We build machinery for furniture and mattress makers. Several customers still saw shaped foam by hand and want a CNC contour cutter that takes a whole block.

1. Quantity: 20 a year. Build cost near €40,000 each, without special tooling.
2. Material: flexible and rebonded polyurethane foam, in blocks up to 2,200 mm long, 1,700 mm wide and 950 mm high. A block weighs up to 500 kg.
3. One program cuts any outline through the full width, including waves, undercuts, closed shapes and spirals. Inside radii go down to 2 mm. No more than 15 mm may stay uncut at the bottom. No fumes or melted edges.
4. Cutting speed is 5 m/min on straights and gentle curves; it may slow in corners. The outline stays within 3 mm of true across the width.
5. Duty: 1,800 hours a year, among foam crumbs and dust.
6. Blocks arrive on trolleys and are pushed on by hand, over nothing higher than 450 mm. The loading side has no gate to open.
7. Anyone who walks in must find whatever cuts stopped before reaching it (ISO 13855). If power fails, nothing raised may drop.
8. The bay is 7.0 m long and 6.5 m wide, with a plain hall wall along one long side. It has a flat slab, no pit and 3.3 m of clear height. The machine may weigh 2,500 kg without foam.
9. Supply: 400 V three-phase with neutral, dropped from overhead, 6 kW at most. Shop air is at 6 bar.
10. The longest piece that we can have machined is 4 m. Anything longer can only be sawn, drilled, tapped and welded.

---

**Getting a thin blade round a closed outline**

The ban on fumes rules out a hot wire. A running band cuts cleanly, but it has to face along the path. Each full turn of a spiral would wind one more twist into the band between its guide and its wheel. I choose a short-stroke knife whose ends can turn with it without limit.

A 2 mm inside radius allows at most 4 mm of blade width. I take 3 x 0.6 mm, which swings in a radius of about 1.5 mm. Each end passes through a hollow spindle, where two plain and two grooved rollers hold it. A 400 W servo turns each spindle through a 3:1 belt, giving about 3.6 N m. Foam drag, which I allow at 20 N, asks only 20 x 0.0015 = 0.03 N m, so the rest is for acceleration. Behind the spindle the knife is clamped to a rod on a thrust bearing, so it turns freely while being pulled.

The stroke is 48 mm at 2,850 single strokes a minute. A knife this thin can only be pulled. A return spring at one end would work 85,500 times an hour, and two synchronised motors cost more. Instead, one 1.5 kW motor drives a crank in the far head. Two rockers, 1,100 mm between end pins, are joined by the knife below and a light tie above, so the loop pulls the knife both ways.

At 1,425 crank turns a minute the acceleration peaks at 0.024 x 149² x (1 + 24/108) = 650 m/s², since the connecting rod is only 108 mm long, so every kilogram that moves costs up to 650 N. The rockers are therefore pairs of 5 mm plates in 7075 aluminium with windows, cut by laser. An air cylinder tensions the loop. At 4 bar it pulls 420 N, and its lever makes 420 x 550/120 = 1,930 N, shared by knife and tie at about 970 N each.

I estimate a peak of 1,350 N in the knife at full speed, still to be tested. At the rocker's pivot bore, without help from the steel hub, that gives 1,350 x 550/12,000 = 62 MPa. At the tooth gullets, with 1.33 mm² left, it gives about 1,010 MPa. That is why I don't pull harder.

**What moves, and what stays on the floor**

Either the block moves or the bridge does. A travelling bridge would save length, but it would take both columns, the lift drive, all the cables and the air hose with it. A travelling table needs 2,760 + 2,500 = 5,260 mm, which the bay has, and no cable goes to it. The bridge then only rises and falls.

The tracks are 5 m long and can't be machined. Profile rails would need a machined seat. A 40 mm bed plate would weigh 5.1 x 1.9 x 0.04 x 7,850 = 3,000 kg, more than the whole allowance. I use 80 x 60 x 4 tube on levelled trestles, with a drawn 14 mm hexagon bar of 42CrMo4 screwed on top. Three V-rollers run on one bar and three flat rollers on the other, so the gauge needn't be exact. Only the middle screw locates each bar. The other fourteen stand in 7.5 mm holes under heavy washers, because hole pitches drift over 5 m.

The full table weighs about 800 kg. If it sags so that a middle roller takes five eighths of its side, that roller carries 2.45 kN. Over the longest span, 1,275 mm, the rail sees 2,450 x 1,275/4/15,700 = 50 MPa.

A rack under the table meets a pinion on a fixed drive. The 1 kW servo and 20:1 reducer give 4.8 x 20 x 0.9/0.025 = 3,450 N, and accelerating the table at 1 m/s² takes 800 N. The reducer hangs on a sprung plate that holds the teeth together with 600 N, so the mesh follows the table's sag. Above 600/tan 20° = 1,650 N of feed the plate backs onto a stop.

**Keeping 300 kg in the air**

The bridge weighs about 300 kg. Two 32 x 10 ball screws carry it, joined by a cross shaft and bevel gearboxes, so both ends stay level without power. One servo per screw would lose that. Lifting it at 80% efficiency takes 2,940 x 0.010/6.28/0.8 = 5.9 N m at the shaft, or about 2 N m at the motor through the 3:1 belt, and the motor gives 7.2. It has a spring brake, but a broken belt would disconnect it, so a second brake of 16 N m sits on the cross shaft.

Each carriage runs on two size 25 rails with blocks 420 mm apart. Even with the whole bridge on one column, and its weight in the knife's plane, 0.21 m from the screw, the forward tilt gives 2,940 x 0.21/0.42 = 1,470 N on a pair of blocks rated at 26.5 kN each. The screws stand 2.53 m apart, so the sideways tilt then gives less than 2,940 x 2.53/0.42 = 17,700 N on such a pair. The bottom stop acts 1.5 mm before the knife would touch the grip strips.

**Making twenty a year**

Castings would need patterns, so the structure is sawn tube and S235 plate, welded. The plate is cut by laser, or by plasma from 20 mm up. Only the faces that matter are milled afterwards: column pads on the 3.2 m base, column feet, rail seats, screw bearing seats, carriage seats, and a channel in each head that lines up the spindle and slide. Crankshaft, spindles, axles and rollers are turned, and the bearing seats on the first three are ground. Screws, guides, motors, gearboxes and switchgear are bought.

Against crumbs, fabric blinds cover the columns, wipers guard the slides, acetal keepers wipe the tracks, and the rolling bearings in the rockers and rod eyes are sealed.

Power and signals run in separate 28 mm conduits, which rise with the air hose behind the far column and hang in loops beside it. Leads for the near head pass through the beam.

Assembly starts with the levelled, anchored base. Cross shaft, rails, table drive, table and columns follow. Each head is built on the bench and screwed to its carriage; then come beam, tie, knife, stroke motor, console and guards. To change a knife, the operator releases the rod lock, vents the cylinder, opens both head doors, takes off the far head's crank cover and undoes two M4 screws at each end.

**Against the brief**

- Cost: not costed; parts, shop hours and assembly must be priced before release. The hexagon tracks, the single stroke motor and the welded frames serve it.
- Block size: met. The knife covers 2,500 mm of length, the teeth cover 1,920 mm throughout the stroke, and the tie clears the deck by 1,100 mm with the knife at its lowest.
- Load, 500 kg: met. The rail's 50 MPa compares with a yield of 235 for S235, and the drive's 3,450 N with 800 N for acceleration. A middle roller's 12 mm axle sees 2,450 x 18/170 = 260 MPa at its bracket, even without help from the nut's clamping, and C45 bar of the size it is turned from yields at 305 or more.
- Outlines: met, since the twist has no end stop. 2 mm radius: to be tested. The knife swings in 1.5 mm, but its middle can lag behind the spindles' twist. Uncut bottom: met, at 10 mm above the deck. Fumes and melted edges: met, since nothing is heated.
- Speed: met by the axes, to be tested in foam. The lift reaches 6.7 m/min and the table 10. At 720 degrees a second, curves under about 7 mm radius must slow down, and at full drag those under 8.3 mm.
- Outline within 3 mm: to be tested. With 20 N spread over 1,700 mm, the knife bows 20 x (2 x 2,096 - 1,700)/(8 x 970) = 6.4 mm. The bow trails along the cut, so straights stay true. On a curve the knife's middle runs inside the outline, by 3 mm at a radius of (6.4² + 3²)/(2 x 3) = 8.3 mm. Tighter curves and corners must slow down until the drag is under about 9 N, where the bow itself is 3 mm. Dense foam has to show whether slowing does that, and whether the knife's one-sided bevel pushes it off a straight.
- Duty: to be tested. A year is 154 million knife cycles.
- Loading: met. The highest point is the loading roller, at 375 mm, and a light curtain replaces a gate.
- Stopped blade: missed, because neither crawling under the curtain nor reaching over it is covered. A 0.2 s stop, still to be tested, and an assumed resolution of 40 mm ask 1,600 x 0.2 + 8 x 26 = 528 mm, and there are about 800. That covers reaching through the curtain. Its beams span only 480 to 1,385 mm above the floor. Against crawling under, the lowest may be at 300 mm at most, which they miss by 180. Curtain and mirror must reach down to that, the low rail, 320 mm high, must be lowered out of the beams, and the button station's cable must be led clear of the longer mirror. How high the top beam must be against reaching over, and how much more distance that may ask for, have to be worked out by ISO 13855; curtain and mirror must then grow to suit.
- Power failure: met, with two spring brakes. The bridge turns the cross shaft back with at most 2,940 x 0.010/6.28 = 4.7 N m, and the brake on it holds 16. Holding the bridge after a coupling or gearbox breaks at one screw: missed. Each column therefore needs a spring-applied clamp on a guide rail, closing with those brakes; its holding force, its supply and its place on the carriage have to be worked out.
- Bay: met with the curtain where it stands now, at 6.3 x 5.8 m with the pendant swung out; to be checked again once the curtain has moved out. Height: met, at 2.92 m with the bridge up. Slab without a pit: met.
- Mass: met, at an estimated 1,900 kg.
- Supply: met, at about 5.1 kW. The motors' shaft ratings add up to 4.8 kW, but the lift needs only 2,940 x 0.111/0.8 = 410 W at full speed. With the others at full rating, an assumed efficiency of 75% and 0.2 kW for the controls, that makes (3.3 + 0.41)/0.75 + 0.2 = 5.1 kW. Air: met, at 4 bar.
- Machined length: met, at 3.2 m.

Some weak spots remain, and the hazards among them stay open. The table comes within 30 mm of the front low rail and runs about 240 mm from the light curtain's side beam, so nobody may be inside when the guard is reset, and this crushing risk needs its own assessment. Nothing yet prevents such a reset, so that need is missed. Safety laser scanners must watch the floor round the table and block the reset while anyone is there; their places and fields have to be worked out. The curtain must also stand as far from the table as the table's own stopping time asks. That distance has to be worked out too, and may use up some of the bay's spare room. The rack's nine screws span 2,440 mm in plain clearance holes, and I expect about one table in 25 to need a hole eased. Milling the long rail seats is slow. At full swing the head doors' earth leads need at least 14 mm more at the near door, and 20 mm more at the far one, than their runs with the doors shut. Both must be cut 25 mm longer than those runs, and their lugs turned so that the slack bows along the door, clear of the rocker; the model doesn't have this slack yet.

To the buyer: the model that follows doesn't yet show the safety changes to the lift, the curtain, the floor round the table and the head doors' earth leads. All of them must be in it before it is released for building.

design.py (build123d, millimetres) builds the pieces and their assembly, and ends with product, the parts list, where each made piece names the folder of its shop programs. Part 1 of 6:

FILE: design.py
"""CNC foam contour cutter with an oscillating knife: table, lift, twist and stroke, with console and guards."""

import math
from contextlib import contextmanager

from build123d import *

# x runs along the bridge, y along the floor rails, z up; the column faces lie at y = 0.
# A pair of numbers is a span (from, to); tube sections are (width, height, wall).

NEAR, FAR = -1, 1
SIDES = (NEAR, FAR)
SIDE = {NEAR: "Near", FAR: "Far"}
PITCH = {3: 0.5, 4: 0.7, 5: 0.8, 6: 1, 8: 1.25, 10: 1.5, 12: 1.75, 16: 2}
CLEAR = {3: 3.4, 4: 4.5, 5: 5.5, 6: 6.6, 8: 9, 10: 11, 12: 13.5, 16: 17.5}
BELT_PITCH = 5  # HTD 5M


def grid(xs, ys):
    return [(x, y) for x in xs for y in ys]


def both(a, middle=0):
    return (middle - a, middle + a)


def row(first, pitch, count):
    return [first + pitch * k for k in range(count)]


def polar(r, angle, centre=(0, 0)):
    return (centre[0] + r * math.cos(math.radians(angle)), centre[1] + r * math.sin(math.radians(angle)))


def circle(d, angles=(45, 135, 225, 315), centre=(0, 0)):
    return [polar(d / 2, a, centre) for a in angles]


def tight(d):
    """The bore that holds a pin or a ring of this diameter by a press fit."""
    return round(d - (0.03 if 3 < d < 20 else 0.01 if 20 < d < 30 else 0.02), 2)


def journal(d):
    """The shaft, k5, that holds a bearing's inner ring."""
    return round(d + 0.01, 2)


def belt_centres(small, large, teeth, width):
    """Distance between two pulleys at which an endless belt is taut."""
    straight, step = BELT_PITCH * (teeth - (small + large) / 2) / 4, BELT_PITCH * (large - small) / math.tau
    return straight + math.sqrt(straight**2 - step**2 / 2)


# ---- Columns
COLUMN_IN, COLUMN_D, COLUMN_Z = 1020, 160, (305, 2250)
COLUMN_W = {NEAR: 410, FAR: 570}
COLUMN_X = {s: s * (COLUMN_IN + COLUMN_W[s] / 2) for s in SIDES}
FOOT_T, FOOT_RIM, COLUMN_SIDE_T, COLUMN_BACK_T, LID_T = 20, 30, 5, 4, 6
COLUMN_H = COLUMN_Z[1] - LID_T - COLUMN_Z[0]
SEAT = 1  # depth of a seat that is milled after welding
POST, RAIL_PAD = (100, 60, 6), (40, 25, 4)  # the pad on a post carries a guide rail: width, thickness, height of its milled edge
POST_X = {s: COLUMN_W[s] / 2 - COLUMN_SIDE_T - POST[0] / 2 for s in SIDES}
POST_FACE = COLUMN_D - COLUMN_BACK_T - POST[1]
RAIL_FACE = POST_FACE - RAIL_PAD[1] + RAIL_PAD[2]
FOOT_FRONT = -40  # the crank cartridge passes in front of it
FOOT_BOLTS = {s: (0, *both(COLUMN_W[s] / 2 - 40)) for s in SIDES}  # M16
DOWEL_X, DOWEL, DOWEL_IN, DOWEL_SLIP = 60, (12, 40), 22, 12.03
CABLE_WINDOW, CABLE_WINDOW_Y = (260, 160), 275  # in the foot behind the column
LOOP_Z, LOOP_T, LOOP_X, CONDUIT_Y, HOSE_Y = 1650, 6, (1400, 1660), (265, 330), 210  # conduits and hose hang from here to the far head
HOOD_D, HOOD_H, HOOD_T, HOOD_END_T = 80, 92, 2, 4
HOOD_SCREWS = grid(both(80), [125])
BLIND_ROLL, BLIND_Y, BLIND_Z, BLIND_GAP = 70, 3, 48, 21
BLIND_SCREWS = grid(both(115), [-8])

# ---- Lift guides and screws
GUIDE_Z, GUIDE_L = 445, 1660
GUIDE_W, GUIDE_H, GUIDE_SINK, BLOCK_H = 23, 22, 9, 40  # profile rail size 25
GUIDE_HOLES = row(20, 60, 28)
BLOCK_HOLES = grid(both(17.5), both(17.5))
BLOCK_Z = (580, 1000)
CARRIAGE_T, BLOCK_FACE, BLOCK_SEAT = 15, RAIL_FACE - BLOCK_H, (60, 80)
CARRIAGE_BACK = BLOCK_FACE + SEAT
CHEEK_Z, CHEEK_T, CHEEK_IN = (450, 1100), 12, 13
CHEEK_SCREWS = row(500, 140, 5)
SCREW_Y, SCREW_D, SCREW_LEAD, JOURNAL = 100, 32, 10, 25
SCREW_THREAD, SCREW_END = (337, 2162), 237
NUT_Z, NUT_PILOT, NUT_FLANGE = 760, 50, 12
NUT_HOLES = circle(65, (0, 45, 135, 180, 225, 315))  # DIN 69051 flange
NUT_BLOCK = (100, 100, 50)
NUT_BLOCK_SCREWS = grid(both(35), (12, 38))
SHELF_Z, SHELF_T, SHELF_SEAT, SCREW_SLOT = 2131, 20, 102, 40
HOUSING_D, HOUSING_H, HOUSING_FLANGE, HOUSING_HOLES = 70, 41.9, 12, circle(84)  # the bearings stand 0.1 proud, for the cover to clamp
HOUSING_SLIP, HOUSING_COVER_T, HOUSING_COVER_SCREWS, WAVE_SPRING_H = 0.03, 5, circle(61, range(0, 360, 90)), 5
LIFT = (-80, 1050)
LIFT_BUFFERS = grid(both(80), [28])
OVERRUN = 5  # from the end of a range to the limit sensor, and as far again to the buffers
LOW_SENSOR, LOW_BUFFER, LOW_STOP = -81.5, -83, -86  # at the foot of the lift: all come before the knife meets the grip strips, at -87.5
LIFT_SENSORS = [(-30, NUT_Z + LOW_SENSOR), (30, NUT_Z + LIFT[0] + 20), (0, NUT_Z + NUT_BLOCK[2] + LIFT[1] + OVERRUN)]
BUFFER = (30, 30)
CARRIAGE_Z, CARRIAGE_NOSE = (COLUMN_Z[0] + BUFFER[1] - LOW_BUFFER, 1154), 60
CARRIAGE_CLAMPS = grid(both(130), (730, 840))  # holes that hold it down for milling
SENSOR_L, SENSOR_GAP = 55, 2

# ---- Base and floor rails
BASE_TUBE, RISER, PAD_T = (60, 120, 8), (60, 100, 6), 25 + SEAT
BASE_X, BASE_Y, BASE_TOP = (-1500, 1660), (-15, 415), 160
BASE_LOW = BASE_TOP - BASE_TUBE[1]
BASE_GAP = (BASE_Y[0] + BASE_TUBE[0] / 2, BASE_Y[1] - BASE_TUBE[0] / 2)
BASE_SPAN = (BASE_Y[0] - BASE_TUBE[0] / 2, BASE_Y[1] + BASE_TUBE[0] / 2)
RISER_X = {NEAR: (BASE_X[0], FOOT_RIM - COLUMN_IN), FAR: (COLUMN_IN - FOOT_RIM, BASE_X[1])}
BASE_END_T, BASE_FEET = 6, (-1090, 1560)
DUCT, DUCT_AT = (226, 70), (270, 115)  # cable entry in the end plates
RAIL, RAIL_X, RAIL_Y = (80, 60, 4), 910, both(2550)
TRACK_AF, TRACK_Y, TRACK_SCREWS = 14, both(2520), row(-2485, 355, 15)  # hexagon bar under the rollers, screwed on from inside the rail
TRACK_HOLE, TRACK_ACCESS, TRACK_WASHER = 7.5, 18, (15, 5.3, 2)  # washer DIN 7349: outside, bore, thickness
TRESTLE_Y, TIE, LEG_H, PLATE_T = (-2410, -1290, 1290, 2410), (60, 60, 8), 120, 12
CLEAT, CLEAT_X = (60, 40), 835
FLOOR_PLATE, FLOOR_T, FLOOR_ANCHOR = (-62, 80), 12, (58, 58)
STUD_AT, STUD_L, SOLE_Z = (0, 60), 60, BASE_LOW - PLATE_T  # two nuts on each stud level the frame
BASE_EARTH = (110, 70)  # on the near end plate
STOP_X, STOP_Y, STOP_Z, STOP_T = (600, 720), 1275, 255, 15  # table buffers, front and rear
SENSOR_ARM_Z, SENSOR_ARM_HOLES = 200, (BUFFER[1] + OVERRUN, 80)

# ---- Feed drives
SHAFT_D, SHAFT_Z, KEY = 20, 125, (6, 20, 3.5)  # DIN 6885: width, length, depth in the shaft
BEVEL, BEVEL_SHAFT, BEVEL_FOOT = 100, 90, 60
BEVEL_HOLES = grid(both(65), both(35))
SHAFT_GAP = 8  # with the coupling slid back, a new belt goes in between the shafts' ends
SHAFT_X = [COLUMN_X[s] - s * (BEVEL_SHAFT + SHAFT_GAP) for s in SIDES]
COUPLING, SCREW_COUPLING = (42, 64), (50, 64, 21)  # outside, length, and that of each hub
PILLOW_X, PILLOW_H, PILLOW_FOOT, PILLOW_HOLES = (-260, 480), 33.3, 14, grid([0], both(47.5))  # UCP204
LIFT_BELT, LIFT_BELT_X = (28, 84, 140, 25), -130  # pulleys' teeth, belt's teeth, width
LIFT_MOTOR_X, LIFT_MOTOR_Y = -72, SCREW_Y + belt_centres(*LIFT_BELT)
LIFT_FOOT, LIFT_FOOT_SCREWS = (120, (-38, 30)), grid(both(42), [0])
LIFT_FOOT_X = LIFT_MOTOR_X - PLATE_T / 2
HUB_L, HUB_SCREW, CROSS_PIN = 12, -7, 6
BRAKE, BRAKE_HOLES, BRAKE_HUB = (128, 58), circle(112, (30, 150, 270)), 36
BRAKE_SHELF_X, BRAKE_X, BRAKE_PIN_X = -350, -394, -372
SENSOR_BOX, SENSOR_BOX_Y, SENSOR_BOX_SCREWS = (40, 150, 24), 285, grid([0], both(65))
LARGE_SERVO = dict(flange=130, pilot=110, bolts=145, screw=8, shaft=22, out=58, ear=12)
SMALL_SERVO = dict(flange=60, pilot=50, bolts=70, screw=5, shaft=14, out=30, ear=7)
MODULE, PINION_TEETH, PINION_W, PINION_HUB, PINION_Y = 2, 25, 24, (42, 14), -150
REDUCER_RATIO, REDUCER_X, REDUCER_L, REDUCER_PILOT, REDUCER_SHAFT, REDUCER_HOLES = 20, 40, 130, 80, 25, circle(100)
BACKLASH, PINION_KEYWAY = 0.15, (8, REDUCER_SHAFT / 2 + 3.3)  # DIN 6885
DRIVE_PAD, DRIVE_PAD_AT, DRIVE_WEB_T = (160, 96, 15), (30, 100), 15
DRIVE_SCREWS = grid(both(55), (-28, 18))
# Places on the swing plate are (y, z) from the pinion's axis; the pivot lies on the rack's pitch line, so the feed force doesn't swing it.
SWING_T, SWING_PIVOT, PIVOT_D, PIVOT_BORE, SWING_GUIDES = 10, (100, MODULE * PINION_TEETH / 2), 16, 16.03, grid([-79], both(35))
SWING = (-4.5, 0.8)  # degrees: the plate is fitted with its spring nearly slack, and the pinion follows the rack as far as 1.4 down
MESH_SPRING, MESH_SPRING_AT = dict(wire=3.2, outer=25, active_coils=6, free_length=66, fitted_length=45), (-112, -62)

# ---- Table
DECK_Z, DECK_T, DECK_HALF, TABLE_Y = 340, 3, 960, (-2530, 230)
TABLE = (-230, 2270)
FRAME_TOP, FRAME_Y, TABLE_MID = DECK_Z - DECK_T, (-2460, 220), -1100
SIDE_TUBE, CROSS_TUBE, SPINE = (80, 40, 3), (40, 60, 4), (40, 40, 6)
SCALE, SCALE_TICK, SCALE_EDGE = (36, 3), 25, 2
SIDE_TUBE_X = DECK_HALF - SCALE[1] - SIDE_TUBE[0] / 2
CROSS_PITCH, PANEL_L, LIP_H = 305, 1220, 42
DECK_SCREWS = (330, 830)  # under the grip strips
DECK_HOLE, DECK_PITCH, DECK_ROWS, DECK_SINK = 20, 36, 33, 2.24 * 4  # ISO 10642 M4
DECK_FIRST_ROW = -DECK_PITCH * (DECK_ROWS - 1) / 2
DECK_FIELDS = ((18, 8), (521, 4), (892, 2))  # first column and number of columns
STRIP_X, STRIP_W, STRIP_Y, STRIP_T, CROSS_STRIP_W = (390, 760), 200, (-2350, 145), 1, 70
ROLLER_Y, ROLLER_D, ROLLER_W, VEE_DEPTH = (-2240, -1050, 140), 56, 22, 3
ROLLER_Z = BASE_TOP + RAIL[1] + TRACK_AF + ROLLER_D / 2
AXLE_D, AXLE_COLLAR, AXLE_TAIL, AXLE_THREAD = 12, 10, 29, 19
TRACK_Z = BASE_TOP + RAIL[1] + TRACK_AF / 2
KEEPER_Y, KEEPER_T, KEEPER_PLAY, KEEPER_SCREWS = (-2100, -250), 8, 0.35, grid(both(12), [26])
KEEPER_W, KEEPER_FLOAT = 52, 3
SPINE_Z = FRAME_TOP - CROSS_TUBE[1] - SPINE[1] / 2
RACK, RACK_TEETH = 20, 415
RACK_Z = SPINE_Z - SPINE[1] / 2
RACK_END = PINION_Y + 48 * math.pi * MODULE
RACK_HOLES = row(-2385, CROSS_PITCH, 9)
PINION_Z = RACK_Z - RACK + MODULE - MODULE * PINION_TEETH / 2
STRIKER_L = 230
STRIKER_Y = [end * (STOP_Y - BUFFER[1] - 2 * OVERRUN - STRIKER_L / 2) - travel for end, travel in zip(SIDES, TABLE)]
FOAM_X, FOAM_Y, FOAM_LIP, FOAM_VALE, FOAM_CREST, FOAM_WAVES = (-880, -270), (-1820, -200), 55, 105, 162, 5

# ---- Housings and beam. Places in a head are (outward from its inner face, up from the knife).
KNIFE_Y, KNIFE_Z, KNIFE = -109, 430, (3, 0.6)
HEAD_IN = {NEAR: 1040, FAR: 1000}
HEAD_W = {NEAR: 390, FAR: 530}
HEAD_LOW, HEAD_TOP = {NEAR: -55, FAR: -140}, 1212
ROOM, HEAD_T, WALL_T, SHEET_T = 49, 10, 5, 2  # ROOM: from the knife to the head plate, and to the door
KNIFE_PORT = {NEAR: (-30, 30), FAR: (-94, 22)}
WALL_PLUG, COLUMN_HOLES = (17, 347), grid(row(1722, 28, 3), [46])
BEAM, BEAM_PLUG_T, BEAM_WAY = (100, 80, 4), 15, 36
BEAM_H = HEAD_TOP - BEAM[1] / 2
BEAM_SCREWS = grid(both(32), both(20))
BEAM_PLUGS = ((-20, 18), (770, -22))  # screws that close the draw holes for the cables
BEACON_X, BEACON_SCREWS = -150, grid(both(42), [0])
LOUVRE, LOUVRE_PITCH = (95, 18, 7), 34
LOUVRE_W = {NEAR: (128, 277), FAR: (130, 423)}
LOUVRE_ROWS = ((72, 7), (815, 9))  # lowest louvre, and how many
DOOR_LOW, DOOR_EDGE = {NEAR: HEAD_LOW[NEAR], FAR: 22}, 2  # the free edge stands off the beam
LOCK_W, LOCK_H, LOCK_HOLE, LOCK_GRIP, LOCK_PLAY = 60, {NEAR: (66, 582), FAR: (278, 590)}, 20.4, 17, 0.6
TONGUE, TONGUE_RAMP = ((-10, 48), 20, 3), (1.5, 20)  # ramp: thickness at the edge, angle
SIGHT_HOLES, SIGHT_D = grid([LOCK_W], (180, 680)), 20.4
MOTOR_PORT, SEAM = 216, 3
COVER_SCREW_H, FILLER_SCREW_H = -90, both(70)
TAB, TAB_HOLE = (25, 40, 5), 14
KNUCKLE, HINGE_OUT = (16, 40), 9
HINGE_H, DOOR_SWING = (120, 1100), {NEAR: 80, FAR: 105}

# ---- Knife drive
STROKE = 48
SPINDLE_W, SPINDLE_NOSE, SPINDLE_SQUARE, SPINDLE_SLOT = (10, 109), 38, 24, (6, 24)
WHEEL_D, WHEEL_W, WHEEL_GROOVE, WHEEL_PIN, WHEEL_RING = 10, 5, (8.6, 0.8), 3, (4.6, 5.9)
PLAIN_WHEELS, GROOVED_WHEELS = grid(both(5.35), [6]), grid(both(5.85), [18])
BLOCK_W, BLOCK_L = 52, 28
MOUNT, MOUNT_H, MOUNT_T = ((-31, ROOM), 88), both(36), 12  # two M6, put in from the door, hold each block to the head plate
CHANNEL_W, CHANNEL_H, CHANNEL_DEPTH = (28, 296), MOUNT[1] + 0.05, 2  # milled after welding: it lines up the spindle block and the slide supports
SEATED_MOUNT = ((MOUNT[0][0], ROOM + CHANNEL_DEPTH), MOUNT[1])
TWIST_BELT, TWIST_BELT_W = (18, 54, 80, 9), 98
SERVO_W, SERVO_H = 128, belt_centres(*TWIST_BELT)
SPINDLE_KEY, SPINDLE_COLLAR, HOME_W, HOME_FACE = 87, 34, 41, 24.2  # a screw's head on the collar is the home sensor's flag; the collar lies over three ranges off
SUPPORT_W, ROD_H, ROD_D, BUSH_D, BLADE_ROD_THREAD = (128, 270), both(26), 10, 14, (10, 15)
SLIDER_W, SLIDER_L, FORK, FORK_GAP, WRIST_W = 175, 22, (36, 20, 65), 26, 230
THRUST, THRUST_POCKET, SLIDER_BORE, WIPER_T, BLADE_ROD_L = (10, 24, 9), 25, 17, 3, 64  # thrust bearing 51100
CLAMP_W, CLAMP, CLAMP_SCREWS, KNIFE_PIN = 146, (18, 19, 5), grid(both(4.5), [8]), 2
KNIFE_PINS = grid(both((KNIFE[0] + KNIFE_PIN + 0.1) / 2), [14])  # the knife lies between them, and has no hole
TOOTH_PITCH, TOOTH_DEPTH = 8, 0.5
ROCKER_W, ROCKER_ARM, ROCKER_T, ROCKER_GAP, ROCKER_LUG = 325, 550, 5, 12.5, 32
ROCKER_WAIST, ROCKER_SHOULDER, ROCKER_TIP = (-42, 62), 110, 14  # off centre, to pass the motor's shaft and the near head's wall
ROCKER_WINDOWS = ((90, 56), (160, 56), (228, 52), (290, 44), (346, 37), (396, 30), (440, 24), (480, 18))  # distance, diameter
ROCKER_HOLES, ROCKER_SPIGOT, ROCKER_BOLT_HOLE = circle(64), 50, 6.1
STUD_FLANGE, STUD_SCREWS = (72, 11), circle(52)
ROCKER_PINS = {s: grid([0], both(ROCKER_ARM)) + [(ROCKER_LUG, -ROCKER_ARM)] * (s == FAR) for s in SIDES}
ROCKER_FACE = ROCKER_GAP / 2 + ROCKER_T
LINK_T, EYE_D, EYE_BORE, PIN_D = 12, 24, 14, 10
TIE_TUBE, TIE_NECK, TIE_BOLTS, TIE_EYE_T = (14, 20, 1), 45, (60, 85), 11.8
CRANK_W, CRANK_DISC = 465, (7, 19)
CON_ROD = CRANK_W - ROCKER_W - ROCKER_LUG
CRANK_ANGLE = 180 - math.degrees(math.acos(STROKE / 4 / CON_ROD))  # at mid-stroke
CRANK_PIN = polar(STROKE / 2, CRANK_ANGLE, (CRANK_W, 0))
CARTRIDGE_D, CARTRIDGE_FLANGE, CARTRIDGE_HOLES, CRANK_SPACER = 60, 5, circle(72), 20
STROKE_BELT, STROKE_BELT_Y = (30, 60, 240, 25), CRANK_DISC[1]
CRANK_KEY, MOTOR_SHAFT, MOTOR_KEY = STROKE_BELT_Y + 14, (24, 74), 8
MOTOR_PULLEY_BORE, MOTOR_PULLEY_SCREW, MOTOR_PULLEY_THREAD = 24.03, 13.5, (15.6, 21)  # F7; the thread runs from the keyway to the root of the teeth
MOTOR_W, MOTOR_SPIGOT, MOTOR_BOLTS, MOTOR_FLANGE_T, MOTOR_L, MOTOR_D = 255, 130, 165, 12, 235, 186  # IEC 90S B5
MOTOR_AT = (MOTOR_W, math.sqrt(belt_centres(*STROKE_BELT) ** 2 - (CRANK_W - MOTOR_W) ** 2))
BELT_ANGLE = math.degrees(math.atan2(MOTOR_AT[1], MOTOR_W - CRANK_W))
CRANK_THROW = BELT_ANGLE - CRANK_ANGLE  # from the key to the crank pin
PILLARS, PILLAR, WEDGE_WASHER_T = grid((135, 410), (345, 530)), (22, 66), 2.5
BELT_TAKE_UP, CRANK_SHIM = 6, 1.5
LEVER_T, LEVER_BORE, LEVER_HINGE, LEVER_TOP = 10, 10.1, (ROCKER_W, 430), (440, 980)
LEVER_GUIDES, LEVER_SHIM, GUIDE_PIN, SHOULDER_L = grid((300, 390), [610]), 1.9, 10, 12  # hold the lever flat against the knife's pull
# A degree of the lever takes up 4.2 of the loop. Knife, tie and four rocker arms give 14 at full tension, which is 3.4 degrees.
LEVER_SWING = (-3, 6)  # degrees from full tension: in reserve, and toward slack
LUG_PLAY, LOAD_CELL = 3, (26, 10)
PAD_SCREWS, PAD_DOWELS, PAD_DOWEL, PAD_DOWEL_SLIP = grid(both(32), both(45)), grid([0], both(48)), (6, 20), 6.03
CYLINDER_Y, CYLINDER_SCREWS, SLEEVE, SLEEVE_SCREWS = 4, grid(both(19), both(19)), (100, 2, 345), grid([0], both(39))
AIR_PORTS, AIR_THREAD, SLEEVE_PORT, CYLINDER_W, FITTING_L = grid([0], (35, 80)), (13.16, 1.337), 18, 54, 30  # G1/4: rod lock, rod side
REGULATOR_H, REGULATOR_SCREWS = 840, grid(both(15), [0])
FAN_AT, FAN_T, FILTER_T, FAN_SCREWS = (150, 950), 25, 5, grid(both(35.75), both(35.75))
TERMINALS_W, POWER_H, SIGNAL_H = 140, 675, 755  # power and signals each have their own conduit and terminal row
HEAD_ROWS, HEAD_ENTRIES, CONDUIT, CONDUIT_HOLE = grid([TERMINALS_W], (POWER_H, SIGNAL_H)), grid([15], (POWER_H, SIGNAL_H)), 28, 40.5
MOTOR_LEAD, GROMMET = (108, MOTOR_AT[1]), 16
DOOR_SWITCH_AT, DOOR_SWITCH_Y = (28, 720), -16
HEAD_EARTH, DOOR_EARTH_IN, DOOR_EARTH_H, WALL_EARTH = (205, 610), 45, 720, (-25, 640)

# ---- Console: x from its middle, y from its front
CONSOLE_AT, CONSOLE_W, CONSOLE_D, CONSOLE_H = (-2040, -95), 760, 695, 1460
PLINTH, PLINTH_IN = (5, 45), 15
CONSOLE_CLEATS, CLEAT_ANCHOR = both(250), (0, 45)  # keep the pendant from tipping the console
DESK_Z, DESK_RUN = 880, 220
DESK_L = math.hypot(DESK_RUN, CONSOLE_H - DESK_Z)
DESK_ANGLE = math.degrees(math.atan2(CONSOLE_H - DESK_Z, DESK_RUN))
INSIDE = CONSOLE_W / 2 - SHEET_T
BEZEL_T, TRAY, BEZEL_SCREWS = 3, (700, 520, 35), both(250)
DOORWAY_X, DOORWAY_Z, DOOR_GAP = both(344), (86, 770), 5
CONSOLE_LOCKS = grid([-312], (173, 672))
DOOR_SEAL, SEAL_LAP, SEAL_X = (24, 4), 6, (-333, 337)  # rubber lips behind the gap round the door, which stands 1 into them
CONSOLE_HINGE_X = 323  # the open door comes to rest on the lip
BUTTON_HOLE = 22.5  # IEC 60947-5-1
DESK_BUTTONS = {
    "White button": [*grid((225, 280), (36, 80)), (140, -68), (180, -68)],
    "Red button": [(316, 36), (316, 80), (218, -68)],
    "Amber button": [(256, -68)],
    "Stop button": [(310, -68)],
    "Selector switch": grid((-235, -185, -150, -110, -30), [-160]),
}
METER, METER_D, METER_AT, METER_SCREWS = (166, 96), 50, (222, -185), grid(both(92), both(35))
BACKPLATE_Y, BACKPLATE_W, BACKPLATE_Z, BACKPLATE_T = 330, 690, (150, 800), 4  # all that it carries faces the doorway
BACKPLATE_SCREWS, BACK_SCREWS, BACK_RAIL_Z = (330, (200, 720)), (90, 1290), 1330
BACK_VENTS, BACK_FILTER = (100, 1230), (610, 90, 8)
# Switchgear: width, height, depth, and places on the backplate
GEAR_Z = (240, 450, 680)
GEAR = {
    "Feed servo drive": ((70, 180, 170), grid((-110, -25), [GEAR_Z[1]])),
    "Twist servo drive": ((45, 180, 140), grid((50, 110), [GEAR_Z[1]])),
    "Inverter": ((75, 180, 140), [(185, GEAR_Z[1])]),
    "Brake resistor": ((40, 180, 60), [(275, GEAR_Z[1])]),
    "Fuse row": ((140, 60, 70), [(-235, GEAR_Z[1])]),
    "Circuit breaker": ((72, 90, 75), [(-270, GEAR_Z[2])]),
    "Contactor": ((45, 90, 90), [(-185, GEAR_Z[2])]),
    "Safety relay": ((68, 90, 115), [(-115, GEAR_Z[2])]),
    "Power supply": ((60, 90, 115), [(-40, GEAR_Z[2])]),
    "Motion controller": ((180, 90, 70), [(95, GEAR_Z[2])]),
    "Terminal row": ((160, 45, 45), grid(both(100), [GEAR_Z[0]])),
}
BOARD, BOARD_AT, BOARD_HOLES, STANDOFF = (110, 80, 1.6), (255, GEAR_Z[2]), grid(both(50), both(35)), 10
GLAND_HOLE, CONDUIT_AT = 20.4, grid((397, 459), [115])
# Cable entries in the right side
GLANDS = {
    "station": (160, 132), "emitter": (200, 132), "receiver": (240, 132), "table encoder": (275, 98), "table motor": (275, 132),
    "lift encoder": (310, 98), "lift motor": (310, 132), "sensors": (345, 98), "brake": (345, 132), "earth": (205, 90),
}
ISOLATOR_AT, CABINET_FAN = (185, 1400), (510, 1330)  # the main switch is in the back, outside the guard
MAINS_GLAND, ANTENNA_AT, SIDE_SCREWS = (285, 640), (335, 400), grid([225], (1230, 1305)) + grid((325, 670), (870, 1015))
FAN_GRILLE = [(0, 0), *circle(26, range(0, 360, 60)), *circle(52, range(0, 360, 30)), *circle(78, range(0, 360, 20))]
SIDE_HOLE, SIDE_HOLE_D, PENDANT_GLAND = (560, 95), 36, (592, 1146)
SIDE_EARTH, CONSOLE_DOOR_EARTH, BACK_EARTH, DESK_EARTH = (60, 250), (280, 350), (-330, 200), (-300, -200)  # studs
CVT_AT, CVT, CVT_SCREWS = (195, 486), (170, 124, 30), grid(both(100), both(70))
CVT_FOOT, CVT_COVERS, CVT_T, CVT_PILLARS = 8, (110, 155), 1.5, grid(both(65), [0])
VENT_D, VENT_PITCH = 7, 12
BRACKET_AT, BRACKET, BRACKET_SCREWS = (560, 1270), (130, 110, 12), grid(both(50), (-25, 35))
ARM_SHELF_T, DOUBLER_T = 15, 15  # the doubler stands from floor to roof inside the wall that carries the arm
SWIVEL, SWIVEL_BUSH, KING_PIN, KING_PIN_HEAD = (64, 52), (44, 20, 52, 2), 40, (58, 10)  # bush: outside, length, flange, its thickness
ARM_SWING, ARM_FOOT = 120, (70, 10)
ARM_FOOT_Z = SWIVEL[1] + SWIVEL_BUSH[3] + KING_PIN_HEAD[1]
ARM_POST, ARM_TUBE, ARM_Z, ARM_OUT, ARM_WAY = (60, 60, 4), (60, 60, 3), (1230, 1500), 75, (25, 34)
ELBOW_T, ELBOW_SCREWS = 4, ((0, -155), (0, -40), (20, 30), (165, 30))  # from the post's top, along the arm and up
PENDANT_AT, PENDANT, NECK, NECK_SCREWS = (-125, -93), (364, 280, 328), (350, 130, 8), grid(both(160), both(50))
FACE_T, FACE_SCREWS = 3, both(135)
SCREEN, SCREEN_AT, SCREEN_SCREWS = (204, 244), (-50, 0), grid((0, 110), both(135)) + grid((-116, 110), [0])
SWITCH_PLATE, SWITCH_PLATE_SCREWS = ((67, 174), (-47, 143), 1.5), grid((75, 166), (-41, 47, 135))[:-1]  # a screw of the face is its sixth
POCKET, POCKET_AT = (80, 85, 70), (110, -95)
PENDANT_BUTTONS = {
    "Selector switch": [(100, 122), (135, 122), (118, 88), (100, 54), (135, 54)],
    "Stop button": [(98, -10)],
    "Green button": [(150, 10)],
    "Red button": [(150, -24)],
}
KEYBOARD, KEYBOARD_DROP, KEYBOARD_TRAY_T, KEYBOARD_LIP = (250, 150, 16), 75, 3, 18

# ---- Guards
FENCE_TUBE, WIRE = (30, 30, 2), 4
FENCE_AT, FENCE_ANGLE, FENCE_W, FENCE_Z, FENCE_MESH = (-1400, -568), -69.5, 970, (30, 1830), 40
FENCE_FOOT, FENCE_ANCHORS = (50, 340), grid([0], both(120))
REAR_Z, REAR_MESH, REAR_POST, REAR_BOLTS = (150, 1950), 50, (60, 60, 5), (400, 1700)
REAR_W = {"Narrow": 390, "Middle": 775, "Wide": 1020}
REAR_PITCH = {kind: width + REAR_POST[0] for kind, width in REAR_W.items()}
# The guard is closed: the hall's wall, rear fence, side fence, console, near fence, and the light curtain round the loading end back to the wall.
WALL_X, REAR_CORNER, SIDE_FENCE_ANGLE = 2240, (-1210, 2750), 16
FENCE_BEND = (REAR_CORNER[0], REAR_CORNER[1] - REAR_PITCH["Narrow"])
SIDE_POSTS = [polar(k * REAR_PITCH["Middle"], 270 - SIDE_FENCE_ANGLE, FENCE_BEND) for k in (1, 2)]
REAR_POSTS = [*reversed(grid(row(REAR_CORNER[0], REAR_PITCH["Wide"], 4), [REAR_CORNER[1]])), FENCE_BEND, *SIDE_POSTS]
WALL_MESH = (230, 1500)
MESH_CLIP, MESH_CLIPS = (40, 26, 2), row(-270, 270, 3)
REAR_POST_H = 1970
POST_PLATE, POST_ANCHORS = 140, [(-50, -50), (50, 50)]
LOW_TUBE, LOW_H = (40, 40, 3), 320
LOW_X, LOW_Y = {NEAR: -1300, FAR: 1210}, {NEAR: (-3290, -1090), FAR: (-3290, -360)}
LOW_LEGS = {NEAR: (-3270, -2197, -1235), FAR: (-3270, -2197, -1235, -500)}
CROSS_RAIL_Y, CROSS_LEGS = -2810, (-790, 520)
LOW_FOOT, LOW_ANCHOR = ((-30, 70), 60), (48, 0)
LOAD_ROLLER, LOAD_ROLLER_AT = (110, 3, 1820), (-2900, 320)
CURTAINS = (((-1200, -891), 1.2), ((WALL_X - 70, -3222), -91.2))  # both face the mirror
CURTAIN_H, CURTAIN_ANCHOR = 1672, (55, 0)
MIRROR_POST, MIRROR_POST_AT, MIRROR_POST_H = (50, 50, 3), (-1195, -3215), 1660
POST_HOLES, POST_HOLE_D = row(60, 25, 64), 9
MIRROR, MIRROR_Z, MIRROR_OUT, MIRROR_SCREWS = (130, 25), (460, 1405), (-15, 62), grid(both(45), [0])
BUTTON_POST, BUTTON_POST_AT, BUTTON_POST_H = (40, 40, 4), (-1100, -3400), 1150
BUTTON_BOX, BUTTON_BOX_Z, BUTTON_BOX_SCREWS = (70, 105, 60), 1062, grid([0], both(44))

# ---- Bought parts
BEARINGS = {"6900": (10, 22, 6), "6001": (12, 28, 8), "6004": (20, 42, 12), "6204": (20, 47, 14), "NJ204": (20, 47, 14), "6205": (25, 52, 15), "7205": (25, 52, 15)}
EARTH_LUG = 4  # height of an earth wire on its stud
WASHERS = {6: (12, 1.6), 8: (16, 1.6)}  # ISO 7089: outside, thickness
CIRCLIPS = {12: (11.5, 1), 20: (19, 1.2), 40: (37.5, 1.75)}  # DIN 471: groove diameter, thickness
CAP_HEADS = {3: (5.5, 2.5), 4: (7, 3), 5: (8.5, 4), 6: (10, 5), 8: (13, 6), 10: (16, 8), 16: (24, 14)}  # ISO 4762: head, key
BUTTON_HEADS = {3: (5.7, 1.65, 2), 4: (7.6, 2.2, 2.5), 5: (9.5, 2.75, 3), 8: (14, 4.4, 5)}  # ISO 7380: head, height, key

S235, S355, DC01, C45, CRMO = "mild steel S235", "structural steel S355", "steel DC01", "steel C45", "alloy steel 42CrMo4"
ALU, ALU_HARD = "aluminium 6061-T6", "aluminium 7075-T6"
GREEN, CREAM, WHITE, YELLOW, BLACK = "#3c5a2c paint", "#efeddf paint", "#eef1ea paint", "#f0bc1c paint", "#16191b paint"


# ======== Features and stock shapes

PIECES = {}
CUT, THROUGH = Mode.SUBTRACT, both(3000)
ALONG_X, ALONG_Z, FACING = Plane.YZ, Plane.XY, Plane.XZ
ALONG_Y = Plane((0, 0, 0), x_dir=(-1, 0, 0), z_dir=(0, 1, 0))


def listed(**entry):
    """Enters a piece in the parts list, under the name of its function."""
    def enter(make):
        folder = make.__name__.removeprefix("make_")
        PIECES[folder.replace("_", " ").capitalize()] = entry if "bought" in entry else {"folder": folder, **entry}
        return make
    return enter


def made(material, finish, **more):
    return listed(material=material, finish=finish, **more)


def bought(name, material, finish, grams, **more):
    return listed(bought=name, material=material, finish=finish, grams=grams, **more)


def threads(d, points, z, plane=ALONG_Z, male=False, pitch=None):
    ends = [[list(plane.from_local_coords((*p, h))) for h in z] for p in points]
    return [{"male": male, "d": d, "pitch": pitch or PITCH[d], "from": a, "to": b} for a, b in ends]


def span(size):
    return sorted(size) if isinstance(size, (tuple, list)) else both(size / 2)


def shifted(points, by):
    return [(x + by[0], y + by[1]) for x, y in points]


def rectangle(x, y, r=0, mode=Mode.ADD):
    """In a sketch: a rectangle by spans, or by widths about the middle."""
    (x0, x1), (y0, y1) = span(x), span(y)
    with Locations(((x0 + x1) / 2, (y0 + y1) / 2)):
        if r:
            RectangleRounded(x1 - x0, y1 - y0, r, mode=mode)
        else:
            Rectangle(x1 - x0, y1 - y0, mode=mode)


def circles(d, points=((0, 0),), mode=Mode.ADD):
    with Locations(*points):
        Circle(d / 2, mode=mode)


def block(x, y, z, mode=Mode.ADD):
    spans = [span(s) for s in (x, y, z)]
    with Locations(tuple(a for a, b in spans)):
        Box(*(b - a for a, b in spans), align=Align.MIN, mode=mode)


def boss(d, z, points=((0, 0),), plane=ALONG_Z, mode=Mode.ADD):
    z0, z1 = span(z)
    with Locations(*[plane.location * Pos(x, y, (z0 + z1) / 2) for x, y in points]):
        Cylinder(d / 2, z1 - z0, mode=mode)


def holes(d, points=((0, 0),), z=THROUGH, plane=ALONG_Z):
    boss(d, z, points, plane, CUT)


def turn(*profile):
    """Revolves corners (diameter, z) about the z axis."""
    with BuildSketch(Plane.XZ, mode=Mode.PRIVATE) as half:
        Polygon(*[(d / 2, z) for d, z in profile], align=None)
    revolve(half.sketch.faces(), Axis.Z)


def slots(length, width, points, angle=0):
    with BuildSketch(mode=Mode.PRIVATE) as outline:
        with Locations(*points):
            SlotOverall(length, width, rotation=angle)
    extrude(outline.sketch, THROUGH[1], both=True, mode=CUT)


def swing_slots(pivot, pins, swing):
    """Slots for fixed guide pins, in a plate that swings between two angles."""
    for pin_at in pins:
        arm = Vector(pin_at) - Vector(pivot)
        middle = math.degrees(math.atan2(arm.Y, arm.X)) - sum(swing) / 2
        slots(GUIDE_PIN + arm.length * math.radians(swing[1] - swing[0]), GUIDE_PIN + 1.5, [polar(arm.length, middle, pivot)], middle + 90)


def recess(x, y, z, points=((0, 0),), r=10):
    """A flat seat with the corners that a mill leaves."""
    with BuildSketch(Plane.XY.offset(z[0]), mode=Mode.PRIVATE) as outline:
        with Locations(*points):
            rectangle(x, y, r)
    extrude(outline.sketch, z[1] - z[0], mode=CUT)


def prism(corners, z, plane=ALONG_Z, mode=Mode.ADD):
    z0, z1 = span(z)
    with BuildSketch(plane.offset(z0), mode=Mode.PRIVATE) as outline:
        Polygon(*corners, align=None)
    extrude(outline.sketch, z1 - z0, dir=plane.z_dir, mode=mode)


def hexagon(af):
    return circle(af / math.cos(math.pi / 6), range(0, 360, 60))


def clip_groove(d, z):
    """Corners of a DIN 471 groove that starts at z."""
    root, t = CIRCLIPS[round(d)]
    return (d, z), (root, z), (root, z + t + 0.1), (d, z + t + 0.1)


def keyseat(z):
    """DIN 6885 seat in the +x side of a 20 mm shaft, its middle at z."""
    with BuildSketch(ALONG_X.offset(SHAFT_D / 2 - KEY[2]), mode=Mode.PRIVATE) as seat:
        with Locations((0, z)):
            SlotOverall(KEY[1], KEY[0], rotation=90)
    extrude(seat.sketch, KEY[0], mode=CUT)


def pierced(sketch, opening, points):
    """The sketch's face with a field of like openings."""
    face = sketch.face()
    return Face(face.outer_wire(), [*face.inner_wires(), *[Pos(*p) * opening for p in points]])


def plate(x, y, t, *drilled, r=0):
    """Rectangular plate on z = 0; drilled: (diameter, places) for each size of hole."""
    with BuildPart() as part:
        with BuildSketch():
            rectangle(x, y, r)
        extrude(amount=t)
        for d, points in drilled:
            holes(d, points)
    return part.part


def tube(section, length, plane=ALONG_Z):
    """Rectangular hollow section about an axis, over a span or from 0 to a length."""
    w, h, wall = section
    z0, z1 = length if isinstance(length, (tuple, list)) else (0, length)
    with BuildPart() as part:
        with BuildSketch(plane.offset(z0)):
            RectangleRounded(w, h, 1.5 * wall)
            RectangleRounded(w - 2 * wall, h - 2 * wall, 0.5 * wall, mode=CUT)
        extrude(amount=z1 - z0)
    return part.part


def ring(outside, bore, length):
    with BuildPart() as part:
        boss(outside, (0, length))
        if bore:
            holes(bore)
    return part.part


def fold(corners, t, width, plane=ALONG_X):
    """Sheet folded along a middle line, with an inside radius of one thickness."""
    z0, z1 = span(width)
    with BuildSketch(plane.offset(z0), mode=Mode.PRIVATE) as section:
        with BuildLine():
            FilletPolyline(*corners, radius=1.5 * t)
        trace(line_width=t)
    extrude(section.sketch, z1 - z0, dir=plane.z_dir)


# ======== Base, floor rails and feed drives


def base_tube(*tapped):
    with BuildPart() as part:
        add(tube(BASE_TUBE, BASE_X, ALONG_X))
        holes(8, [*grid(both(CLEAT_X), [0]), *tapped], (0, BASE_TUBE[1]))
    return part.part


@made(S235, GREEN)
def make_front_base_tube():
    return base_tube()


@made(S235, GREEN)
def make_rear_base_tube():
    return base_tube(*shifted(LIFT_FOOT_SCREWS, (LIFT_FOOT_X, 0)))


@made(S235, GREEN)
def make_near_riser():
    return tube(RISER, [x - COLUMN_X[NEAR] for x in RISER_X[NEAR]], ALONG_X)


@made(S235, GREEN)
def make_far_riser():
    return tube(RISER, [x - COLUMN_X[FAR] for x in RISER_X[FAR]], ALONG_X)


def column_pad(s):
    return plate([x - COLUMN_X[s] for x in RISER_X[s]], RISER[0], PAD_T, (16, grid(FOOT_BOLTS[s], [0])), (tight(DOWEL[0]), [(DOWEL_X, 0)]))


@made(S235, GREEN)
def make_near_column_pad():
    return column_pad(NEAR)


@made(S235, GREEN)
def make_far_column_pad():
    return column_pad(FAR)


@made(S235, GREEN)
def make_base_end_plate():
    with BuildPart() as part:
        with BuildSketch():
            rectangle(BASE_SPAN, (BASE_LOW, BASE_TOP + RISER[1]), 5)
            with Locations(DUCT_AT):
                SlotOverall(*DUCT, mode=CUT)
        extrude(amount=BASE_END_T)
        holes(8, grid(BASE_Y, (BASE_LOW + 20, BASE_TOP + 20)))  # vent the tubes
    return part.part


@made(S235, GREEN)
def make_gearbox_shelf():
    return plate(180, BASE_GAP, PLATE_T, (10, shifted(BEVEL_HOLES, (0, SCREW_Y))))


@made(S235, GREEN)
def make_pillow_shelf():
    return plate(60, BASE_GAP, PLATE_T, (10, shifted(PILLOW_HOLES, (0, SCREW_Y))), (4, shifted(SENSOR_BOX_SCREWS, (0, SENSOR_BOX_Y))))


@made(S235, GREEN)
def make_lift_motor_plate():
    (toe, heel), top = [BASE_Y[1] + y - LIFT_MOTOR_Y for y in LIFT_FOOT[1]], BASE_TOP + PLATE_T - SHAFT_Z
    with BuildPart() as part:
        prism([(-72, -72), (toe, -72), (toe, top), (heel, top), (heel, top + 12), (toe, 80), (-72, 80)], (0, PLATE_T))
        holes(LARGE_SERVO["pilot"] + 0.4)
        holes(8, circle(LARGE_SERVO["bolts"]))
    return part.part


@made(S235, GREEN)
def make_lift_motor_foot():
    with BuildPart() as part:
        add(plate(*LIFT_FOOT, PLATE_T, r=5))
        slots(CLEAR[8] + BELT_TAKE_UP, CLEAR[8], LIFT_FOOT_SCREWS, 90)
    return part.part


@made(S235, GREEN)
def make_brake_plate():
    return plate(BRAKE[0] + 12, BRAKE[0] + 12, PLATE_T, (BRAKE_HUB + 4, [(0, 0)]), (6, BRAKE_HOLES), r=10)


@made(S235, GREEN)
def make_brake_foot():
    return plate((BRAKE_X + PLATE_T - BRAKE_SHELF_X, 25), BRAKE[0], PLATE_T, (CLEAR[10], PILLOW_HOLES))


@made(S235, GREEN)
def make_drive_pad():
    return plate(*DRIVE_PAD, (10, DRIVE_SCREWS))


@made(S235, GREEN)
def make_drive_bracket_foot():
    with BuildPart() as part:
        with BuildSketch():
            rectangle(*DRIVE_PAD[:2], 5)
            with Locations(*DRIVE_SCREWS):
                SlotOverall(17, CLEAR[10], rotation=90, mode=CUT)  # set the stop just under the rack's lowest place
        extrude(amount=PLATE_T)
    return part.part


SWING_FRONT = -95


@made(S235, GREEN)
def make_drive_bracket_web():
    root, low = BASE_SPAN[0] - DRIVE_PAD[2] - PLATE_T - PINION_Y, DRIVE_PAD_AT[1] - 40 - PINION_Z
    with BuildPart() as part:
        prism([(root, low), (root, -26), (122, 0), (122, 50), (60, 74), (SWING_FRONT, 74), (SWING_FRONT, -80), (root - 30, low)], (0, DRIVE_WEB_T))
        holes(124)  # the reducer floats in it
        holes(12, [SWING_PIVOT])
        holes(8, SWING_GUIDES)
    return part.part


@made(S355, "blackened steel")
def make_swing_plate():
    """Carries the reducer; its tongue stands in the mesh spring."""
    x, top = MESH_SPRING_AT[0], MESH_SPRING_AT[1] + MESH_SPRING["fitted_length"]
    with BuildPart() as part:
        with BuildSketch():
            Polygon((120, 5), (120, 45), (60, 62), (SWING_FRONT, 62), (x - 16, 10), (x - 16, top), (SWING_FRONT, top), (SWING_FRONT, -62), (55, -62), align=None)
            rectangle(both(7, x), (top - 12, top))
        extrude(amount=SWING_T)
        holes(REDUCER_PILOT + 0.4)
        holes(CLEAR[10], REDUCER_HOLES)
        holes(PIVOT_BORE, [SWING_PIVOT])
        swing_slots(SWING_PIVOT, SWING_GUIDES, SWING)
    return part.part


@made(S235, GREEN)
def make_spring_seat():
    return plate(SWING_T + 2 * DRIVE_WEB_T, (-18, SWING_FRONT - MESH_SPRING_AT[0]), PLATE_T, (10, [(0, 0)]))


@made("spring steel", "blackened steel")
def make_mesh_spring():
    """17 N/mm: its 360 N hold the pinion in the rack with 600 N."""
    return ring(MESH_SPRING["outer"], MESH_SPRING["outer"] - 2 * MESH_SPRING["wire"], MESH_SPRING["fitted_length"])


def involute_gap(module, teeth, backlash):
    """One flank of the tooth gap on the +x axis, from root to tip."""
    pitch, pressure = module * teeth / 2, math.radians(20)
    base, root, tip = pitch * math.cos(pressure), pitch - 1.25 * module, pitch + 1.1 * module
    at_base = (math.pi * module / 2 + backlash) / (2 * pitch) - (math.tan(pressure) - pressure)
    rolls = [math.acos(base / tip) * k / 5 for k in range(6)]
    return [polar(root, math.degrees(at_base))] + [polar(base / math.cos(a), math.degrees(at_base + math.tan(a) - a)) for a in rolls]


@made(CRMO, "blackened steel")
def make_pinion():
    tip, (hub, hub_l), bore = MODULE * (PINION_TEETH + 2), PINION_HUB, REDUCER_SHAFT
    end, flank = PINION_W + hub_l, involute_gap(MODULE, PINION_TEETH, BACKLASH)
    with BuildPart() as part:
        turn((bore + 1, 0), (tip, 0), (tip, PINION_W), (hub, PINION_W), (hub, end), (bore + 1, end), (bore, end - 0.5), (bore, 0.5))
        with BuildSketch(mode=Mode.PRIVATE) as gap:
            with BuildLine():
                Polyline((flank[0][0], 0), *flank[:2])
                Spline(*flank[1:])
                Line(flank[-1], (tip, 0))
                mirror(about=Plane.XZ)
            make_face()
        with BuildSketch():
            with PolarLocations(0, PINION_TEETH, 180 / PINION_TEETH):
                add(gap.sketch)
        extrude(amount=PINION_W, dir=(0, 0, 1), mode=CUT)
        block((0, PINION_KEYWAY[1]), PINION_KEYWAY[0], THROUGH, CUT)
        holes(6, [(0, PINION_W + hub_l / 2)], (0, hub), ALONG_X)
    return part.part


@made(C45, "bright steel")
def make_cross_shaft():
    length = SHAFT_X[1] - SHAFT_X[0]
    with BuildPart() as part:
        boss(SHAFT_D, (0, length))
        holes(tight(CROSS_PIN), [(0, x - SHAFT_X[0]) for x in (BRAKE_PIN_X, LIFT_BELT_X + HUB_SCREW)], plane=ALONG_X)
    return part.part


@made(S235, GREEN)
def make_floor_rail():
    """The middle screw locates the track; the others stand in wide holes, so that the pitch of rail and track may differ."""
    middle = TRACK_SCREWS[len(TRACK_SCREWS) // 2]
    with BuildPart() as part:
        add(tube(RAIL, RAIL_Y, ALONG_Y))
        holes(CLEAR[5], [(0, middle)], (0, RAIL[1]))
        holes(TRACK_HOLE, [(0, y) for y in TRACK_SCREWS if y != middle], (0, RAIL[1]))
        holes(TRACK_ACCESS, grid([0], TRACK_SCREWS), (0, -RAIL[1]))  # let the track's screws and washers in
    return part.part


@made(CRMO, "grey steel")
def make_track():
    """Drawn from heat-treated bar; the heaviest roller presses it with 580 MPa, under half of what marks it."""
    with BuildPart() as part:
        prism(hexagon(TRACK_AF), TRACK_Y, ALONG_X)
        holes(5, grid(TRACK_SCREWS, [0]), (-TRACK_AF / 2, 9 - TRACK_AF / 2))
    return part.part


@made(S235, GREEN)
def make_rail_cleat():
    edge = RAIL_X - RAIL[0] / 2 - CLEAT_X
    return plate((edge - CLEAT[0], edge), CLEAT[1], PLATE_T, (CLEAR[8], [(0, 0)]))


@made(S235, GREEN)
def make_rail_tie():
    with BuildPart() as part:
        add(tube(TIE, both(RAIL_X - RAIL[0] / 2), ALONG_X))
        holes(8, grid(both(CLEAT_X), [0]), (0, TIE[1]))
    return part.part

@made(S235, GREEN)
def make_rail_leg():
    return tube(RAIL, LEG_H)


@made(S235, GREEN)
def make_sole_plate():
    return plate(RAIL[0], (-RAIL[0] / 2, STUD_AT[1] + 20), PLATE_T, (CLEAR[12], [STUD_AT]), r=6)


@made(S235, GREEN, threads=threads(12, [STUD_AT], (0, FLOOR_T)))
def make_floor_plate():
    return plate(FLOOR_PLATE, FLOOR_PLATE, FLOOR_T, (12, [STUD_AT]), (CLEAR[12], [FLOOR_ANCHOR]), r=5)


@made(S235, GREEN)
def make_buffer_post():
    return plate(80, (BASE_TOP - STOP_Z, 16), STOP_T, (8, [(0, 0)]))


@made(S235, GREEN, threads=threads(12, grid([0], SENSOR_ARM_HOLES), (0, 6), pitch=1))
def make_sensor_arm():
    return plate(40, (0, 100), 6, (12, grid([0], SENSOR_ARM_HOLES)))


# ======== Table


@made(S235, BLACK)
def make_table_side_tube():
    return tube(SIDE_TUBE, FRAME_Y, ALONG_Y)


@made(S235, BLACK)
def make_table_cross_tube():
    return tube(CROSS_TUBE, both(SIDE_TUBE_X - SIDE_TUBE[0] / 2), ALONG_X)


@made(S235, BLACK)
def make_deck_bearer():
    with BuildPart() as part:
        add(tube(CROSS_TUBE, both(SIDE_TUBE_X - SIDE_TUBE[0] / 2), ALONG_X))
        holes(4, [(s * x, 0) for s in SIDES for x in DECK_SCREWS], (0, CROSS_TUBE[1]))
    return part.part


@made(S235, BLACK)
def make_table_spine():
    with BuildPart() as part:
        add(tube(SPINE, FRAME_Y, ALONG_Y))
        holes(CLEAR[6], grid([0], RACK_HOLES), (0, -SPINE[1]))
        holes(12, grid([0], RACK_HOLES), (0, SPINE[1]))  # let the rack's screws in
    return part.part


@bought("gear rack module 2, 20 x 20, cut to 2606, teeth hardened", "steel C45", "blackened steel", 6700, threads=threads(6, grid([0], RACK_HOLES), (0, -11)))
def make_rack():
    pitch, lean = math.pi * MODULE, math.tan(math.radians(20))
    root, tip = pitch / 4 - 1.25 * MODULE * lean, pitch / 4 + MODULE * lean
    start, floor = RACK_END - RACK_TEETH * pitch, 2.25 * MODULE - RACK
    teeth = [(y + dy, z) for y in row(start, pitch, RACK_TEETH) for dy, z in ((root, floor), (tip, -RACK), (pitch - tip, -RACK), (pitch - root, floor))]
    with BuildPart() as part:
        prism([(start + root, 0), *teeth, (RACK_END - root, 0)], RACK, ALONG_X)
        holes(6, grid([0], RACK_HOLES), (-11, 0))
    return part.part


@made(S235, BLACK)
def make_striker():
    return plate(SPINE[0], STRIKER_L, SPINE[1])


@made(S235, BLACK)
def make_roller_bracket():
    top = FRAME_TOP - SIDE_TUBE[1] - ROLLER_Z
    with BuildPart() as part:
        prism([(-40, -22), (40, -22), (60, top), (-60, top)], (0, PLATE_T))
        holes(AXLE_D + 0.2)
    return part.part


@made(S235, BLACK)
def make_keeper_bracket():
    return plate(KEEPER_W, (14, FRAME_TOP - SIDE_TUBE[1] - TRACK_Z), KEEPER_T, (5, KEEPER_SCREWS))


@made("acetal (POM)", "black plastic")
def make_track_keeper():
    """Wipes the track, and reaches under its corners so that the table can't lift; it floats sideways, and follows the gauge."""
    with BuildPart() as part:
        add(plate(KEEPER_W, (-4, 36), KEEPER_T, r=2))
        slots(6.3 + 2 * KEEPER_FLOAT, 6.3, KEEPER_SCREWS)
        prism(hexagon(TRACK_AF + 2 * KEEPER_PLAY), (0, KEEPER_T), mode=CUT)
    return part.part


@made(C45, "bright steel", threads=threads(12, [(0, 0)], (-AXLE_TAIL, AXLE_THREAD - AXLE_TAIL), male=True))
def make_roller_axle():
    d, seat, seat_end = AXLE_D, journal(AXLE_D), AXLE_COLLAR + 2 * BEARINGS["6001"][2]
    with BuildPart() as part:
        turn((0, -AXLE_TAIL), (d - 2.4, -AXLE_TAIL), (d, 1.2 - AXLE_TAIL), (d, 0), (22, 0), (22, AXLE_COLLAR - 4), (16, AXLE_COLLAR - 4), (16, AXLE_COLLAR),
             (seat, AXLE_COLLAR), *clip_groove(seat, seat_end), (seat, seat_end + 3), (d - 1, seat_end + 3.5), (0, seat_end + 3.5))
    return part.part


def roller_body(*tread):
    """A wheel about z = 0 with a seat for two 6001 bearings; tread: its corners from -z to +z."""
    half, (_, seat, width) = ROLLER_W / 2, BEARINGS["6001"]
    with BuildPart() as part:
        turn((seat - 4, -half), *tread, (seat + 1, half), (tight(seat), half - 0.5), (tight(seat), -width), (seat - 4, -width))
    return part.part


@made(CRMO, "bright steel")
def make_flat_roller():
    d, half = ROLLER_D, ROLLER_W / 2
    return roller_body((d - 2, -half), (d, 1 - half), (d, half - 1), (d - 2, half))


@made(CRMO, "bright steel")
def make_vee_roller():
    d, half, lean = ROLLER_D + 2 * VEE_DEPTH, ROLLER_W / 2, math.tan(math.pi / 6)
    mouth, floor = (TRACK_AF / 2 + VEE_DEPTH) * lean, (TRACK_AF / 2 - 1) * lean
    return roller_body((d - 2, -half), (d, 1 - half), (d, -mouth), (ROLLER_D - 2, -floor), (ROLLER_D - 2, floor), (d, mouth), (d, half - 1), (d - 2, half))


@made(S235, YELLOW)
def make_deck_panel():
    columns = [x for first, count in DECK_FIELDS for x in row(first, DECK_PITCH, count)]
    rows = row(DECK_FIRST_ROW, DECK_PITCH, DECK_ROWS)
    with BuildPart() as part:
        with BuildSketch(mode=Mode.PRIVATE) as sheet:
            rectangle((0, DECK_HALF), PANEL_L - 1)
        extrude(pierced(sheet.sketch, Wire.make_circle(DECK_HOLE / 2), grid(columns, rows)), DECK_T)
        with Locations(*[(x, y, DECK_T) for x, y in grid(DECK_SCREWS, both(CROSS_PITCH))]):
            CounterSinkHole(CLEAR[4] / 2, DECK_SINK / 2, counter_sink_angle=90)
    return part.part


@made(S235, YELLOW)
def make_front_apron():
    return plate(2 * DECK_HALF, (0, TABLE_MID - PANEL_L - TABLE_Y[0]), DECK_T)


@made(S235, YELLOW)
def make_rear_apron():
    return plate(2 * DECK_HALF, (TABLE_MID + PANEL_L - TABLE_Y[1], 0), DECK_T)


@made(S235, YELLOW)
def make_apron_lip():
    """Stitch welded under the apron's edge."""
    return plate(2 * DECK_HALF, (-LIP_H, 0), DECK_T)


@made("rubber NBR", "#1d2123 rubber")
def make_grip_strip():
    return plate(STRIP_Y, STRIP_W, STRIP_T)


@made("rubber NBR", "#1d2123 rubber")
def make_cross_strip():
    return plate(STRIP_X[1] - STRIP_X[0] - STRIP_W - 1, (0, CROSS_STRIP_W), STRIP_T)


def scale_ticks():
    """Place and length of each tick; every fourth is long."""
    count = (FRAME_Y[1] - FRAME_Y[0]) // SCALE_TICK
    return [(SCALE_TICK * (k + 0.5), 10 if k % 4 else 18) for k in range(count)]


@made("aluminium 5052-H32", "aluminium")
def make_table_scale():
    with BuildPart() as part:
        block((0, FRAME_Y[1] - FRAME_Y[0]), (0, SCALE[0]), (0, SCALE[1]))
        with BuildSketch(Plane.XY.offset(SCALE[1])):
            for length in {length for x, length in scale_ticks()}:
                with Locations(*[(x, SCALE_EDGE + length / 2) for x, tick in scale_ticks() if tick == length]):
                    Rectangle(0.2, length)
        extrude(amount=-0.3, mode=CUT)
    return part.part


def foam_contour():
    wave = (FOAM_Y[1] - FOAM_Y[0] - 60) / (FOAM_WAVES - 0.4)
    humps = ((0.04, FOAM_CREST - 18), (0.14, FOAM_CREST), (0.28, FOAM_CREST - 22), (0.42, FOAM_CREST - 4), (0.6, FOAM_VALE + 22), (0.8, FOAM_VALE))
    return [(60 + wave * (k + f), z) for k in range(FOAM_WAVES) for f, z in humps][:-1]


@bought("polyurethane foam block, contour cut", "foam", "#58bfe6 foam", 5000, prop=True)
def make_foam_block():
    length, top = FOAM_Y[1] - FOAM_Y[0], foam_contour()
    with BuildPart() as part:
        with BuildSketch(ALONG_X):
            with BuildLine():
                Polyline(top[-1], (length, 0), (0, 0), (0, FOAM_LIP), (45, FOAM_LIP))
                Spline((45, FOAM_LIP), (80, FOAM_VALE - 10), *top)
            make_face()
        extrude(amount=FOAM_X[1] - FOAM_X[0], dir=(1, 0, 0))
    return part.part


# ======== Columns: x from the column's middle


FOOT_SEATS = [both(RISER[0] / 2 + 3, y) for y in BASE_Y]


def column_foot(s):
    with BuildPart() as part:
        with BuildSketch():
            rectangle(COLUMN_W[s] + 2 * FOOT_RIM, (FOOT_FRONT, BASE_SPAN[1]), 8)
            with Locations((0, CABLE_WINDOW_Y)):
                RectangleRounded(*CABLE_WINDOW, 20, mode=CUT)
        extrude(amount=FOOT_T)
        for y in FOOT_SEATS:
            block(THROUGH, y, (0, SEAT), CUT)
        holes(CLEAR[16], grid(FOOT_BOLTS[s], BASE_Y))
        holes(DOWEL_SLIP, grid([DOWEL_X], BASE_Y))
        holes(SCREW_SLOT, [(0, SCREW_Y)])
        holes(8, shifted(HOUSING_HOLES, (0, SCREW_Y)) + LIFT_BUFFERS)
        holes(5, BLIND_SCREWS)
    return part.part


@made(S235, GREEN)
def make_near_column_foot():
    return column_foot(NEAR)


@made(S235, GREEN)
def make_far_column_foot():
    return column_foot(FAR)


@made(S235, CREAM)
def make_column_post():
    return tube(POST, COLUMN_H)
